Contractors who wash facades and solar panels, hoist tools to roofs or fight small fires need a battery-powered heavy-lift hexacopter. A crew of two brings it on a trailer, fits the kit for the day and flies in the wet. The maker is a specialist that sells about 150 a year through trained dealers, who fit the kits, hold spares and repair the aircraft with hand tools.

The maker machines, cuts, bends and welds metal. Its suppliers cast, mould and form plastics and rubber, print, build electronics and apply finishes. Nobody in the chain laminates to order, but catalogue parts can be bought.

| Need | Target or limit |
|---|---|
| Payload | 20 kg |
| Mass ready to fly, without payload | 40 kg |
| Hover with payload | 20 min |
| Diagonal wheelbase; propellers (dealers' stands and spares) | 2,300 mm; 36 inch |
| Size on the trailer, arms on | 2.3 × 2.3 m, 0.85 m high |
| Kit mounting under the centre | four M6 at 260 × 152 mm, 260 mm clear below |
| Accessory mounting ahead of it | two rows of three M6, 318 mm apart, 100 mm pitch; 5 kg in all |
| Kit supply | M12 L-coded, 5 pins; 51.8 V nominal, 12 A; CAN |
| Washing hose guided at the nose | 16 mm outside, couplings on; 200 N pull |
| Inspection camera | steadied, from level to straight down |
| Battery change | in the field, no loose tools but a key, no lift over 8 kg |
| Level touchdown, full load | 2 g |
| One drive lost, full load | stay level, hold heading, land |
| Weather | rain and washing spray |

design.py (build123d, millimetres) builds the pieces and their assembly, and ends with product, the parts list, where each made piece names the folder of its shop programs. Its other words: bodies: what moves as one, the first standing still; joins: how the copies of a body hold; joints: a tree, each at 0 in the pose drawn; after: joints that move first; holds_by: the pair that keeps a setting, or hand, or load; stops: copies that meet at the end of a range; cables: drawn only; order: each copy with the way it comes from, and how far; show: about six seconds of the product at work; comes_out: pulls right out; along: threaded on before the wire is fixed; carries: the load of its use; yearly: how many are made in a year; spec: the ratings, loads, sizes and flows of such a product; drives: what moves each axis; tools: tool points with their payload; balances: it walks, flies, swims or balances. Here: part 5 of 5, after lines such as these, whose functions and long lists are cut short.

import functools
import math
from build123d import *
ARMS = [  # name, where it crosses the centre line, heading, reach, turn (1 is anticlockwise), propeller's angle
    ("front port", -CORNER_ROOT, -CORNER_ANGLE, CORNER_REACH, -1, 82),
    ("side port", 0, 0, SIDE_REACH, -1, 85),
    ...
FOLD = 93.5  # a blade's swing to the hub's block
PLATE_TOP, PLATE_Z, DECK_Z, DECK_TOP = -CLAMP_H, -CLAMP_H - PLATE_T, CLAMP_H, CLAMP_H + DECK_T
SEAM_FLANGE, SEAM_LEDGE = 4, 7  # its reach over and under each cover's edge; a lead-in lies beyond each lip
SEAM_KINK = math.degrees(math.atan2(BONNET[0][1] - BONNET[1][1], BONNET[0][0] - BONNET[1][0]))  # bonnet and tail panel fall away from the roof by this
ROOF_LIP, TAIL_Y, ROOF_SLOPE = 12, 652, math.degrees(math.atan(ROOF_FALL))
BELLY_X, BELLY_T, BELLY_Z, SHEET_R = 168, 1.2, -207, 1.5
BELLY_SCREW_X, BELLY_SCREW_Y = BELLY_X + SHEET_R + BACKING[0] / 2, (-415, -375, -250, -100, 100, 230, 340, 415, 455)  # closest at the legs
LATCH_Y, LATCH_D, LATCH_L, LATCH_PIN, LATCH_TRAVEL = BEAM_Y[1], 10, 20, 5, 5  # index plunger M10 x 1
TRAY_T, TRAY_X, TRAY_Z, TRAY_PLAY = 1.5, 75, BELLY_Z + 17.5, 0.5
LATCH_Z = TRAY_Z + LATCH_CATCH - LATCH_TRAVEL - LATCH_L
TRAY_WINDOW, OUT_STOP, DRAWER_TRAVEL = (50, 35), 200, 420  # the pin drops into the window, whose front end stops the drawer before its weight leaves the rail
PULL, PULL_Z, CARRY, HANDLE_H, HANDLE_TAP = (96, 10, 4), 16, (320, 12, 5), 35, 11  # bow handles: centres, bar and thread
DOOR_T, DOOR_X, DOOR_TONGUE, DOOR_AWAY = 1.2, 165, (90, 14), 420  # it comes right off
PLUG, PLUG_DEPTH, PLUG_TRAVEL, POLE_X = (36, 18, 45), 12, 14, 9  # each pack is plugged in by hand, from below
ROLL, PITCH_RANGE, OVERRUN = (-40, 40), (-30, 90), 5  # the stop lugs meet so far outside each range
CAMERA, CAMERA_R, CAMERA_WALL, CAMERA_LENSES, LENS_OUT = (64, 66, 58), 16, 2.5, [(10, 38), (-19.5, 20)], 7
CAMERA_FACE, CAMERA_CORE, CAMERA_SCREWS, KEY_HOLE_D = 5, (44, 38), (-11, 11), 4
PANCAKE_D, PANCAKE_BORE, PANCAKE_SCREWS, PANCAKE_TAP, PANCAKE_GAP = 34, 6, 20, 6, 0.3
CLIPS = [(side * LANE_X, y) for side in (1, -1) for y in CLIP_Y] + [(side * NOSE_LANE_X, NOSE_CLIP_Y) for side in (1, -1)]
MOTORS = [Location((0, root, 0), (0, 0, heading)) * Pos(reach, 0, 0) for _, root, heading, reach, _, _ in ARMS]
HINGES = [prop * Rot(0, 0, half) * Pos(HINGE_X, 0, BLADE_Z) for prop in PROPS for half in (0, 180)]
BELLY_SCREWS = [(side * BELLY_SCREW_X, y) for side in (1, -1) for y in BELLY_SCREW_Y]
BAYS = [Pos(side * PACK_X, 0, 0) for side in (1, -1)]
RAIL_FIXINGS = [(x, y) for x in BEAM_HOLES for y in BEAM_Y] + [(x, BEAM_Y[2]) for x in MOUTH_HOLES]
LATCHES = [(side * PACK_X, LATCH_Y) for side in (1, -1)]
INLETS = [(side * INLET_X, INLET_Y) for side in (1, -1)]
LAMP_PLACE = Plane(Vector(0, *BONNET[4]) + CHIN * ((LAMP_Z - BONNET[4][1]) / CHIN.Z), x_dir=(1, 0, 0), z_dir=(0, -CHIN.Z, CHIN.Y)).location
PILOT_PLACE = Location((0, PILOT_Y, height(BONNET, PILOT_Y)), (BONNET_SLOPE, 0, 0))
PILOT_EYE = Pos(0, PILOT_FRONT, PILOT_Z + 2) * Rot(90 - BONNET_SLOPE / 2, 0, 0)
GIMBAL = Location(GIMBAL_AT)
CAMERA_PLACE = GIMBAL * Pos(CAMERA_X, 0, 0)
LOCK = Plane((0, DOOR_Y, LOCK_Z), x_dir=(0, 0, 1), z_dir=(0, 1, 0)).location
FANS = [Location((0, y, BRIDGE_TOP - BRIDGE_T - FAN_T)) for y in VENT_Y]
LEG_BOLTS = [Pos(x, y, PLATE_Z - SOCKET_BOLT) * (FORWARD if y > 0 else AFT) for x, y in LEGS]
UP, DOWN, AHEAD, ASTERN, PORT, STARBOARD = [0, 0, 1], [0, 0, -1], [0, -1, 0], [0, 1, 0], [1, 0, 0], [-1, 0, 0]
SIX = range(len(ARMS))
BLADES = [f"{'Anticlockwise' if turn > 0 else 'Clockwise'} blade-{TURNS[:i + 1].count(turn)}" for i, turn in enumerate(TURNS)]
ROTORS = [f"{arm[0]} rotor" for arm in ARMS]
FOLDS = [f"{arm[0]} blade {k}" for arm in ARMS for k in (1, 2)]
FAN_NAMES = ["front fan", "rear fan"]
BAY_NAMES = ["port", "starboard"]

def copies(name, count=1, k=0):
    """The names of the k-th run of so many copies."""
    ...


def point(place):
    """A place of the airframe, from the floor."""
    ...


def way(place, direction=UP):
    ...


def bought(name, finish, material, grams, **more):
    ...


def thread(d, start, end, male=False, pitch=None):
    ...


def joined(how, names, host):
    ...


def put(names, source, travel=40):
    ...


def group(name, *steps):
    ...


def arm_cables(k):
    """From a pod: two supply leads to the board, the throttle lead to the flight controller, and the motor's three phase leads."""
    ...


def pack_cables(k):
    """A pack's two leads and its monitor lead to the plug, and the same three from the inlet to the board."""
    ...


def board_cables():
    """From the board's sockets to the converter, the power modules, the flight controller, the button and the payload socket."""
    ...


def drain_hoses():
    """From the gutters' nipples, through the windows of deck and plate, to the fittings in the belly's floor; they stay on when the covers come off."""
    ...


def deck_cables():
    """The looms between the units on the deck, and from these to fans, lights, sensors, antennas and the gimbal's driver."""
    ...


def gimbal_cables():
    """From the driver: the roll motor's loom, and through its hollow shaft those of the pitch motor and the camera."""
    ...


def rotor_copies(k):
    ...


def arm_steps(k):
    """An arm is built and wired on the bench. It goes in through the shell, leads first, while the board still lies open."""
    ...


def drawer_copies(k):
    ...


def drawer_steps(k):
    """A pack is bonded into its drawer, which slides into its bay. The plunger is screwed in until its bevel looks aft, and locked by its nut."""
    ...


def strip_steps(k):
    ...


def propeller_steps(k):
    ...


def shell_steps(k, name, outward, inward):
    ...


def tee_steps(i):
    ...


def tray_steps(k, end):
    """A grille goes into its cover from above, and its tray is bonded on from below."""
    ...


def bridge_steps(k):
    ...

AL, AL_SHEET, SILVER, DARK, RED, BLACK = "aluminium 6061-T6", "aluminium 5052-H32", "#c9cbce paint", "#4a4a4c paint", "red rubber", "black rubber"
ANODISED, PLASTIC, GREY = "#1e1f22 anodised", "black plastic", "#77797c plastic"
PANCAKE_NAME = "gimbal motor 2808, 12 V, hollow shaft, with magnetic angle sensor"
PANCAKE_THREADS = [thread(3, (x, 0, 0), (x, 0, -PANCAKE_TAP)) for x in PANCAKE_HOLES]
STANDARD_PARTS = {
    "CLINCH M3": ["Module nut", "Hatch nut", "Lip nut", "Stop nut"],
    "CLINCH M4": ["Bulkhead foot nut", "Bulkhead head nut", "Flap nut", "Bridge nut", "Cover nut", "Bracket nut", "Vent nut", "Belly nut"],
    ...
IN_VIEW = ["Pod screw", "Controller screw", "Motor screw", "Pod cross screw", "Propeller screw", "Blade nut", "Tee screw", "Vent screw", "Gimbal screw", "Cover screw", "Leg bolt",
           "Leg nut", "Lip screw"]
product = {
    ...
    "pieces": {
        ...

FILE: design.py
        **{name: bought(f"bow handle {d} mm, holes {centres} apart, M{m}", ANODISED, "aluminium", grams, threads=[thread(m, (x, 0, 0), (x, 0, HANDLE_TAP)) for x in (-centres / 2, centres / 2)])
           for name, (centres, d, m), grams in (("Drawer handle", PULL, 32), ("Carrying handle", CARRY, 113))},
        "Damper": bought("gimbal damping ball 16 x 17", BLACK, "silicone", 2.8),
        "Gimbal driver": bought("two-axis gimbal driver 12 V 1.5 A, with an Ethernet switch for its camera", PLASTIC, "plastic", 12),
        "Gimbal stator": bought(PANCAKE_NAME, ANODISED, "aluminium", 22, threads=PANCAKE_THREADS),
        "Gimbal rotor": bought(PANCAKE_NAME, ANODISED, "aluminium", 16, threads=PANCAKE_THREADS),
        "Camera": bought("zoom and thermal camera module 12 V 6 W, Ethernet", "#6a6c70 paint", "aluminium", 150,
                         threads=[thread(3, (x, CAMERA[1] / 2 - CAMERA_WALL, 0), (x, CAMERA[1] / 2 - CAMERA_WALL - PANCAKE_TAP - 1, 0)) for x in CAMERA_SCREWS]),
        **{name: {"bought": size, **({"finish": "blackened steel"} if name in IN_VIEW else {})} for size, names in STANDARD_PARTS.items() for name in names},
    },
    "bodies": {
        "frame": [],
        **{name: rotor_copies(k) for k, name in enumerate(ROTORS)},
        **{name: [blade] for name, blade in zip(FOLDS, BLADES)},
        "yoke": ["Gimbal rotor-1", "Gimbal yoke-1", "Gimbal stator-2", *copies("Gimbal screw", 6)[2:]],
        "camera": ["Gimbal rotor-2", "Camera case-1", "Camera-1", *copies("Case screw", 4)],
        **{name: [f"Fan rotor-{k + 1}"] for k, name in enumerate(FAN_NAMES)},
        **{f"{name} drawer": drawer_copies(k) for k, name in enumerate(BAY_NAMES)},
        **{f"{name} {body}": [f"{piece}-{k + 1}"] for k, name in enumerate(BAY_NAMES) for body, piece in (("latch", "Latch pin"), ("plug", "Pack plug"))},
        "door": ["Door-1", "Lock barrel-1", "Lock nut-1"],
        "lock": ["Lock plug-1", "Lock cam-1", "Cam screw-1"],
    },
    "joins": [
        *[join for k in (0, 1) for join in joined("press", copies("Bulkhead foot nut", 4, k) + copies("Bulkhead head nut", 2, k), f"Bulkhead-{k + 1}")],
        *joined("press", copies("Flap nut", 2), "Bulkhead-1"),
        *joined("press", copies("Bridge nut", 8) + copies("Cover nut", 4) + copies("Module nut", 8) + copies("Hatch nut", 8), "Deck-1"),
        *[[f"Bracket nut-{i}", f"Shell bracket-{i}", "press"] for i in range(1, 7)],
        *[join for k in (0, 1) for join in joined("press", copies("Vent nut", 4, k), f"Fan bridge-{k + 1}")],
        *[join for k in (0, 1) for join in joined("press", copies("Belly nut", len(BELLY_SCREW_Y), k), f"Backing strip-{k + 1}")],
        *joined("press", copies("Lip nut", 3), "Belly-1"), *joined("press", copies("Stop nut", 4), "Drawer stop-1"),
        *[join for k in (0, 1) for join in (
            joined("glue", copies("Pack tape", 2, k) + copies("Cushion", 3, k)[:2], f"Drawer-{k + 1}") + joined("glue", copies("Pack tape", 2, k), f"Battery pack-{k + 1}")
            + joined("glue", copies("Cushion", 3, k)[2:], "Drawer stop-1"))],
        *[join for k in SIX for join in joined("glue", copies("Bolt sleeve", 2, k), f"Arm tube-{k + 1}")],
        *[[f"{a}-{k + 1}", f"{b}-{k + 1}", how] for k in SIX for a, b, how in (
            ("Root cap", "Arm tube", "clamp"), ("Pod cap", "Arm tube", "clamp"), ("Tube bush", "Arm tube", "press"), ("Tube bung", "Arm tube", "press"),
            ("Stator", "Motor base", "glue"), ("Motor grommet", "Motor base", "snap"), ("Motor shaft", "Bell", "press"), ("Magnet ring", "Bell", "glue"))],
        *[join for k in SIX for join in joined("glue", copies("Retainer screw", 1, k), f"Motor shaft-{k + 1}") + joined("glue", copies("Propeller screw", 4, k), f"Bell-{k + 1}")],
        *[join for k in SIX for join in joined("press", copies("Bearing outer ring", 2, k)[:1], f"Motor base-{k + 1}")],
        *[[f"Skid sleeve-{k}", f"Skid frame-{k}", "glue"] for k in (1, 2)],
        *[[f"Tee cap-{i + 1}", tube, "clamp"] for i in range(4) for tube in (f"Skid frame-{i % 2 + 1}", f"Brace-{i // 2 + 1}")],
        ["Hose clamp-1", "Brace-1", "clamp"],
        *[join for k, side in enumerate(("Port", "Starboard")) for join in (
            joined("glue", [f"{side} flank-1", f"Rim strip-{k + 1}"], f"{side} shell-1") + joined("glue", [*copies("Shell bracket", 3, k), f"Link antenna-{k + 1}"], f"{side} flank-1"))],
        *[[f"Cover seal-{k}", f"Rim strip-{k}", "glue"] for k in (1, 2)],
        *joined("glue", ["Front vent-1", "Light tape-1", "Work lamp-1", "Bonnet seal-1"], "Bonnet-1"), ["Tail seal-1", "Tail panel-1", "glue"],
        *joined("glue", ["Rear vent-1", *copies("Antenna", 2)], "Roof-1"),
        *[join for k, end in enumerate(("Front", "Rear")) for join in joined(
            "glue", [f"{end} vent-1", f"Vent hood-{k + 1}", *copies("Drain spout", 2, k), *copies("Vent spacer", 4, k)], f"{end} tray-1")],
        ["Light lens-1", "Light tape-1", "glue"], ["Pilot camera-1", "Camera housing-1", "glue"], ["Gimbal driver-1", "Gimbal plate-1", "glue"],
        *joined("glue", ["Flight controller-1", "Deck-1"], "Controller pad-1"), ["Hatch gasket-1", "Hatch-1", "glue"],
        *joined("glue", copies("Cable clip", len(CLIPS)) + copies("Power module", 2), "Deck-1"),
        *[[f"Vent filter-{k}", f"Fan bridge-{k}", "glue"] for k in (1, 2)],
        *joined("snap", ["Plate grommet-1", *copies("Damper", 4)], "Lower plate-1"),
        *joined("snap", [*copies("Damper", 4), "Gimbal grommet-1"], "Gimbal plate-1"),
        *joined("snap", copies("Deck grommet", 3), "Deck-1"),
    ],
    "joints": [
        *[{"name": name, "type": "hinge", "on": "frame", "moves": name, "at": point(motor), "axis": [0, 0, arm[4]]} for name, motor, arm in zip(ROTORS, MOTORS, ARMS)],
        *[{"name": name, "type": "hinge", "on": ROTORS[i // 2], "moves": name, "at": point(HINGES[i]), "axis": UP, "range": [-FOLD, FOLD], "holds_by": [f"Blade washer-{2 * i + 2}", BLADES[i]]}
          for i, name in enumerate(FOLDS)],
        {"name": "gimbal roll", "type": "hinge", "on": "frame", "moves": "yoke", "at": point(GIMBAL), "axis": ASTERN, "range": list(ROLL)},
        {"name": "gimbal pitch", "type": "hinge", "on": "yoke", "moves": "camera", "at": point(GIMBAL), "axis": PORT, "range": list(PITCH_RANGE)},
        *[{"name": name, "type": "hinge", "on": "frame", "moves": name, "at": point(fan), "axis": UP} for name, fan in zip(FAN_NAMES, FANS)],
        # A battery change: unlock the door and take it off, unplug, pull the latch's knob and draw the drawer. Let go, the pin drops into the drawer's window and stops it at OUT_STOP;
        # with one hand on the carrying handle, a second pull frees it. Pushed in, ski and window ride over the pin's bevel, and the knob stands proud until the pin drops in at home.
        {"name": "door", "type": "slide", "on": "frame", "moves": "door", "at": point(LOCK), "axis": ASTERN, "range": [0, DOOR_AWAY], "comes_out": True, "after": {"lock": 90}},
        {"name": "lock", "type": "hinge", "on": "door", "moves": "lock", "at": point(LOCK), "axis": ASTERN, "range": [0, 90], "holds_by": ["Lock barrel-1", "Lock plug-1"]},
        *[joint for k, name in enumerate(BAY_NAMES) for joint in (
            {"name": f"{name} plug", "type": "slide", "on": "frame", "moves": f"{name} plug", "at": point((*INLETS[k], PLATE_Z)), "axis": DOWN, "range": [0, PLUG_TRAVEL], "comes_out": True,
             "holds_by": [f"Pack plug-{k + 1}", f"Pack inlet-{k + 1}"]},
            {"name": f"{name} latch", "type": "slide", "on": "frame", "moves": f"{name} latch", "at": point((*LATCHES[k], LATCH_Z)), "axis": DOWN, "range": [0, LATCH_TRAVEL],
             "holds_by": [f"Latch pin-{k + 1}", f"Latch body-{k + 1}"]},
            {"name": f"{name} drawer", "type": "slide", "on": "frame", "moves": f"{name} drawer", "at": point(BAYS[k] * Pos(0, 0, TRAY_Z)), "axis": ASTERN, "range": [0, DRAWER_TRAVEL],
             "comes_out": True, "after": {"lock": 90, "door": DOOR_AWAY, f"{name} latch": LATCH_TRAVEL}})],
    ],
    "stops": [
        *[{"joint": f"{name} drawer", "at": 0, "between": [f"Drawer-{k + 1}", copies("Cushion", 3, k)[2]]} for k, name in enumerate(BAY_NAMES)],
        *[{"joint": f"{name} plug", "at": 0, "between": [f"Pack plug-{k + 1}", f"Pack inlet-{k + 1}"]} for k, name in enumerate(BAY_NAMES)],
        {"joint": "door", "at": 0, "between": ["Door-1", "Lower plate-1"]},
        *[{"joint": name, "at": end, "between": [BLADES[i], f"Hub-{i // 2 + 1}"]} for i, name in enumerate(FOLDS) for end in (-FOLD, FOLD)],
    ],
    # With the payload, 66 kg: each rotor lifts 108 N at 2,700 rpm and 4.2 N m; at 4,000 rpm and 9.2 N m it lifts 2.2 times as much.
    "drives": [
        *[{"joint": name, "by": [f"Stator-{k + 1}", f"Magnet ring-{k + 1}"], "rated": 5.5, "peak": 10, "speed": 24000} for k, name in enumerate(ROTORS)],
        {"joint": "gimbal roll", "by": ["Gimbal stator-1", "Gimbal rotor-1"], "rated": 0.05, "peak": 0.1, "speed": 90},
        {"joint": "gimbal pitch", "by": ["Gimbal stator-2", "Gimbal rotor-2"], "rated": 0.05, "peak": 0.1, "speed": 90},
        *[{"joint": name, "by": [f"Fan frame-{k + 1}", f"Fan rotor-{k + 1}"], "rated": 0.005, "peak": 0.01, "speed": 16800} for k, name in enumerate(FAN_NAMES)],
    ],
    "tools": [{"on": "Floor beam-1", "at": point((0, 0, BELLY_Z)), "payload_kg": 20},
              {"on": "Camera-1", "at": point(CAMERA_PLACE * Pos(0, -CAMERA[1] / 2, 0)), "payload_kg": 0}],
    "carries": [{"on": ["Floor beam-1", "Latch beam-1"], "newtons": 200}, {"on": ["Hose eye-1"], "newtons": 200}],
    # Main rail, 51.8 V (58.8 full), 170 A in hover with the payload, 540 A for seconds: two packs in parallel, each with its own fuse and switch, by plug, inlet and 16 mm2 leads to the board,
    #   whose press-fit terminals bear 350 A, a pack's whole peak, and which clamps surges under 100 V. Each lift motor: 120 A controller in its pod, two 6 mm2 leads from the board (28 A in hover,
    #   90 A peak), three phase leads, and a PWM lead of its own from the flight controller. It senses the windings and brakes electrically.
    # Avionics, two branches fused at 2 A on the board: each power module feeds one input of the flight controller (5 V) and one of the hub, and either carries them alone.
    #   From the hub's fused ports: radio (12 V, 0.7 A) with its two link antennas, radar (12 V, 0.3 A), satellite receiver (5 V) with two antennas. The pilot camera hangs on the radio.
    # Accessories, fused at 5 A on the board: the converter gives 12 V, each output fused, to two fans (0.2 A each), light tape (0.5 A), work lamp (0.1 A) and gimbal driver (1.5 A).
    #   One loom from the driver feeds the roll motor, a second the pitch motor, each with its magnetic angle sensor; a third runs through both hollow shafts to the camera.
    # Payload, 51.8 V, fused at 15 A on the board: the socket under the belly, with the second CAN bus (250 kbit/s), which also reads the packs' monitors.
    # Stop: each pack is on while its own line, through the plug's signal pins, is closed to minus; each line has its own pole of the power button, which on the ground cuts every drive.
    #   While the flight controller is armed, and for 10 s after, a transistor for each pack holds its line closed, whatever the button or its lead does.
    #   In flight the transmitter's kill switch ends the throttle pulses and disarms. Neither line reaches the payload socket.
    "cables": [*pack_cables(0), *pack_cables(1), *[lead for k in SIX for lead in arm_cables(k)], *board_cables(), *deck_cables(), *gimbal_cables(), *drain_hoses()],
    "order": [
        {"put": ["Lower plate-1"]},
        put("Plate grommet-1", UP), put(copies("Standoff", 4), UP), put(copies("Root saddle", 6), UP), put(copies("Saddle screw", 24), DOWN),
        put(copies("Deck post", 6), UP), put(copies("Post screw", 6), DOWN),
        *[put([f"Pack inlet-{k}", f"Pack plug-{k}"], DOWN) for k in (1, 2)], put(copies("Inlet screw", 4), DOWN),
        put(copies("Leg socket", 4), DOWN), put(copies("Socket screw", 16), UP),
        *[step for k in (0, 1) for step in (
            group(f"bulkhead-{k + 1}", f"Bulkhead-{k + 1}", put(copies("Bulkhead foot nut", 4, k), UP, 10), put(copies("Bulkhead head nut", 2, k), DOWN, 10),
                  *([] if k else [put(copies("Flap nut", 2), ASTERN)])), put(f"@bulkhead-{k + 1}", UP))],
        put(copies("Bulkhead screw", 8), DOWN), put("Distribution board-1", UP), put(copies("Board screw", 4), UP),
        *[step for k in (1, 2) for step in (group(f"skid-{k}", f"Skid frame-{k}", {"put": [f"Skid sleeve-{k}"], "along": f"Skid frame-{k}"}), put(f"@skid-{k}", DOWN, 60))],
        *[step for i, bolt in enumerate(LEG_BOLTS) for step in (put(f"Leg bolt-{i + 1}", way(bolt)), put(f"Leg nut-{i + 1}", way(bolt, DOWN), 10))],
        group("belly", "Belly-1", put(copies("Lip nut", 3), UP), put([*copies("Payload rail", 2), "Belly lip-1", "Payload socket-1", *copies("Drain fitting", 4)], DOWN),
              put([*copies("Payload rail screw", 6), "Payload socket nut-1", *copies("Drain nut", 4)], UP), put(copies("Lip screw", 3), DOWN),
              put(["Floor beam-1", "Latch beam-1", "Rear beam-1"], UP, 240),
              put(copies("Drawer rail", 4), UP, 240), put(copies("Drawer mouth", 2), UP, 240), put(copies("Drawer rail screw", len(RAIL_FIXINGS)), DOWN),
              group("stop", "Drawer stop-1", put(copies("Stop nut", 4), UP), put(copies("Cushion", 6)[2::3], ASTERN)), put("@stop", UP, 240), put(copies("Stop screw", 4), DOWN),
              *drawer_steps(0), *drawer_steps(1),
              group("door", "Door-1", put(["Lock barrel-1", "Lock plug-1"], ASTERN), put("Lock nut-1", AHEAD), put("Lock cam-1", AHEAD), put("Cam screw-1", AHEAD)),
              put("@door", ASTERN, 400)),
        put("@belly", DOWN, 260), *strip_steps(0), *strip_steps(1), put(copies("Belly screw", len(BELLY_SCREWS)), UP), put(copies("Flap screw", 2), AHEAD),
        put(copies("Brace", 2), DOWN, 250), *[step for i in range(4) for step in tee_steps(i)],
        put("Hose eye-1", DOWN), put("Hose clamp-1", UP), put(copies("Hose clamp screw", 4), UP),
        group("radar", "Radar bracket-1", put("Radar-1", AHEAD), put(copies("Radar screw", 2), ASTERN)), put("@radar", UP), put(copies("Radar bracket screw", 2), UP),
        group("camera", "Camera case-1", put(["Gimbal stator-2", "Gimbal rotor-2"], PORT), put(copies("Case screw", 2), STARBOARD, 15), put("Camera-1", AHEAD, 70),
              put(copies("Case screw", 2, 1), ASTERN)),
        group("gimbal", "Gimbal yoke-1", put(["Gimbal stator-1", "Gimbal rotor-1"], ASTERN), put(copies("Gimbal screw", 2, 1), AHEAD), put("Gimbal hanger-1", ASTERN),
              put(copies("Gimbal screw", 2), ASTERN), put("@camera", STARBOARD, 70), put(copies("Gimbal screw", 2, 2), PORT), put("Gimbal plate-1", UP),
              put(copies("Hanger screw", 2), UP), put(["Gimbal driver-1", "Gimbal grommet-1", *copies("Damper", 4)], UP)),
        put("@gimbal", DOWN, 30),
        *shell_steps(0, "Port", PORT, STARBOARD), *shell_steps(1, "Starboard", STARBOARD, PORT),
        *[step for k in SIX for step in arm_steps(k)],
        group("deck", "Deck-1", put(copies("Bridge nut", 8) + copies("Module nut", 8) + copies("Hatch nut", 8), DOWN), put(copies("Cover nut", 4) + copies("Deck grommet", 3), UP)),
        put("@deck", UP, 200), put(copies("Root bolt", 24), UP, 50), put(copies("Deck screw", 10) + copies("Post screw", 6, 1), UP),
        # Through the deck's opening the arms' lugs are screwed to the board and booted, and all its sockets are plugged; only then is the hatch shut
        group("hatch", "Hatch-1", put("Hatch gasket-1", DOWN)), put("@hatch", UP), put(copies("Hatch screw", 8), UP), put(copies("Cable clip", len(CLIPS)), UP),
        put(["Converter-1", "Controller pad-1", "Bus hub-1", "Satellite receiver-1", "Radio-1", *copies("Power module", 2)], UP), put("Flight controller-1", UP), put(copies("Module screw", 8), UP),
        *bridge_steps(0), *bridge_steps(1),
        group("bonnet", "Bonnet-1", *tray_steps(0, "Front"), put("Work lamp-1", way(LAMP_PLACE)), put("Camera housing-1", way(PILOT_PLACE)), put(copies("Housing screw", 2), way(PILOT_PLACE, DOWN), 15),
              put("Pilot camera-1", way(PILOT_PLACE * PILOT_EYE)), put("Light tape-1", AHEAD), put("Light lens-1", AHEAD, 120), put("Bonnet seal-1", way(Rot(SEAM_KINK, 0, 0), ASTERN))),
        put("@bonnet", AHEAD, 450),
        group("roof", "Roof-1", *tray_steps(1, "Rear"), put(copies("Antenna", 2), UP)),
        {"put": ["@roof"], "path": [[0, SEAM_LEDGE + 1, 0], [0, 0, 100]]}, put(copies("Vent screw", 8), UP, 80),
        group("tail", "Tail panel-1", put("Tail seal-1", way(Rot(-ROOF_SLOPE - SEAM_KINK, 0, 0), AHEAD), 20)), put("@tail", ASTERN, 90), put(copies("Cover screw", 4), DOWN),
        *[step for k in SIX for step in propeller_steps(k)],
    ],
    "show": [
        {"light": True, "move": {**{name: 360 for name in ROTORS + FAN_NAMES}, "gimbal pitch": -30}, "seconds": 1.5},
        {"move": {**{name: 1440 for name in ROTORS + FAN_NAMES}, "gimbal pitch": 90}, "seconds": 1.5, "steady": True},
        {"move": {**{name: 2520 for name in ROTORS + FAN_NAMES}, "gimbal pitch": 30, "gimbal roll": 40}, "seconds": 1.5, "steady": True},
        {"move": {**{name: 3600 for name in ROTORS + FAN_NAMES}, "gimbal pitch": 0, "gimbal roll": -40}, "seconds": 1.5, "steady": True},
    ],
    "spec": {"grams": 40000, "volts": 51.8, "watts": 8700, "run_hours": 0.33},
}
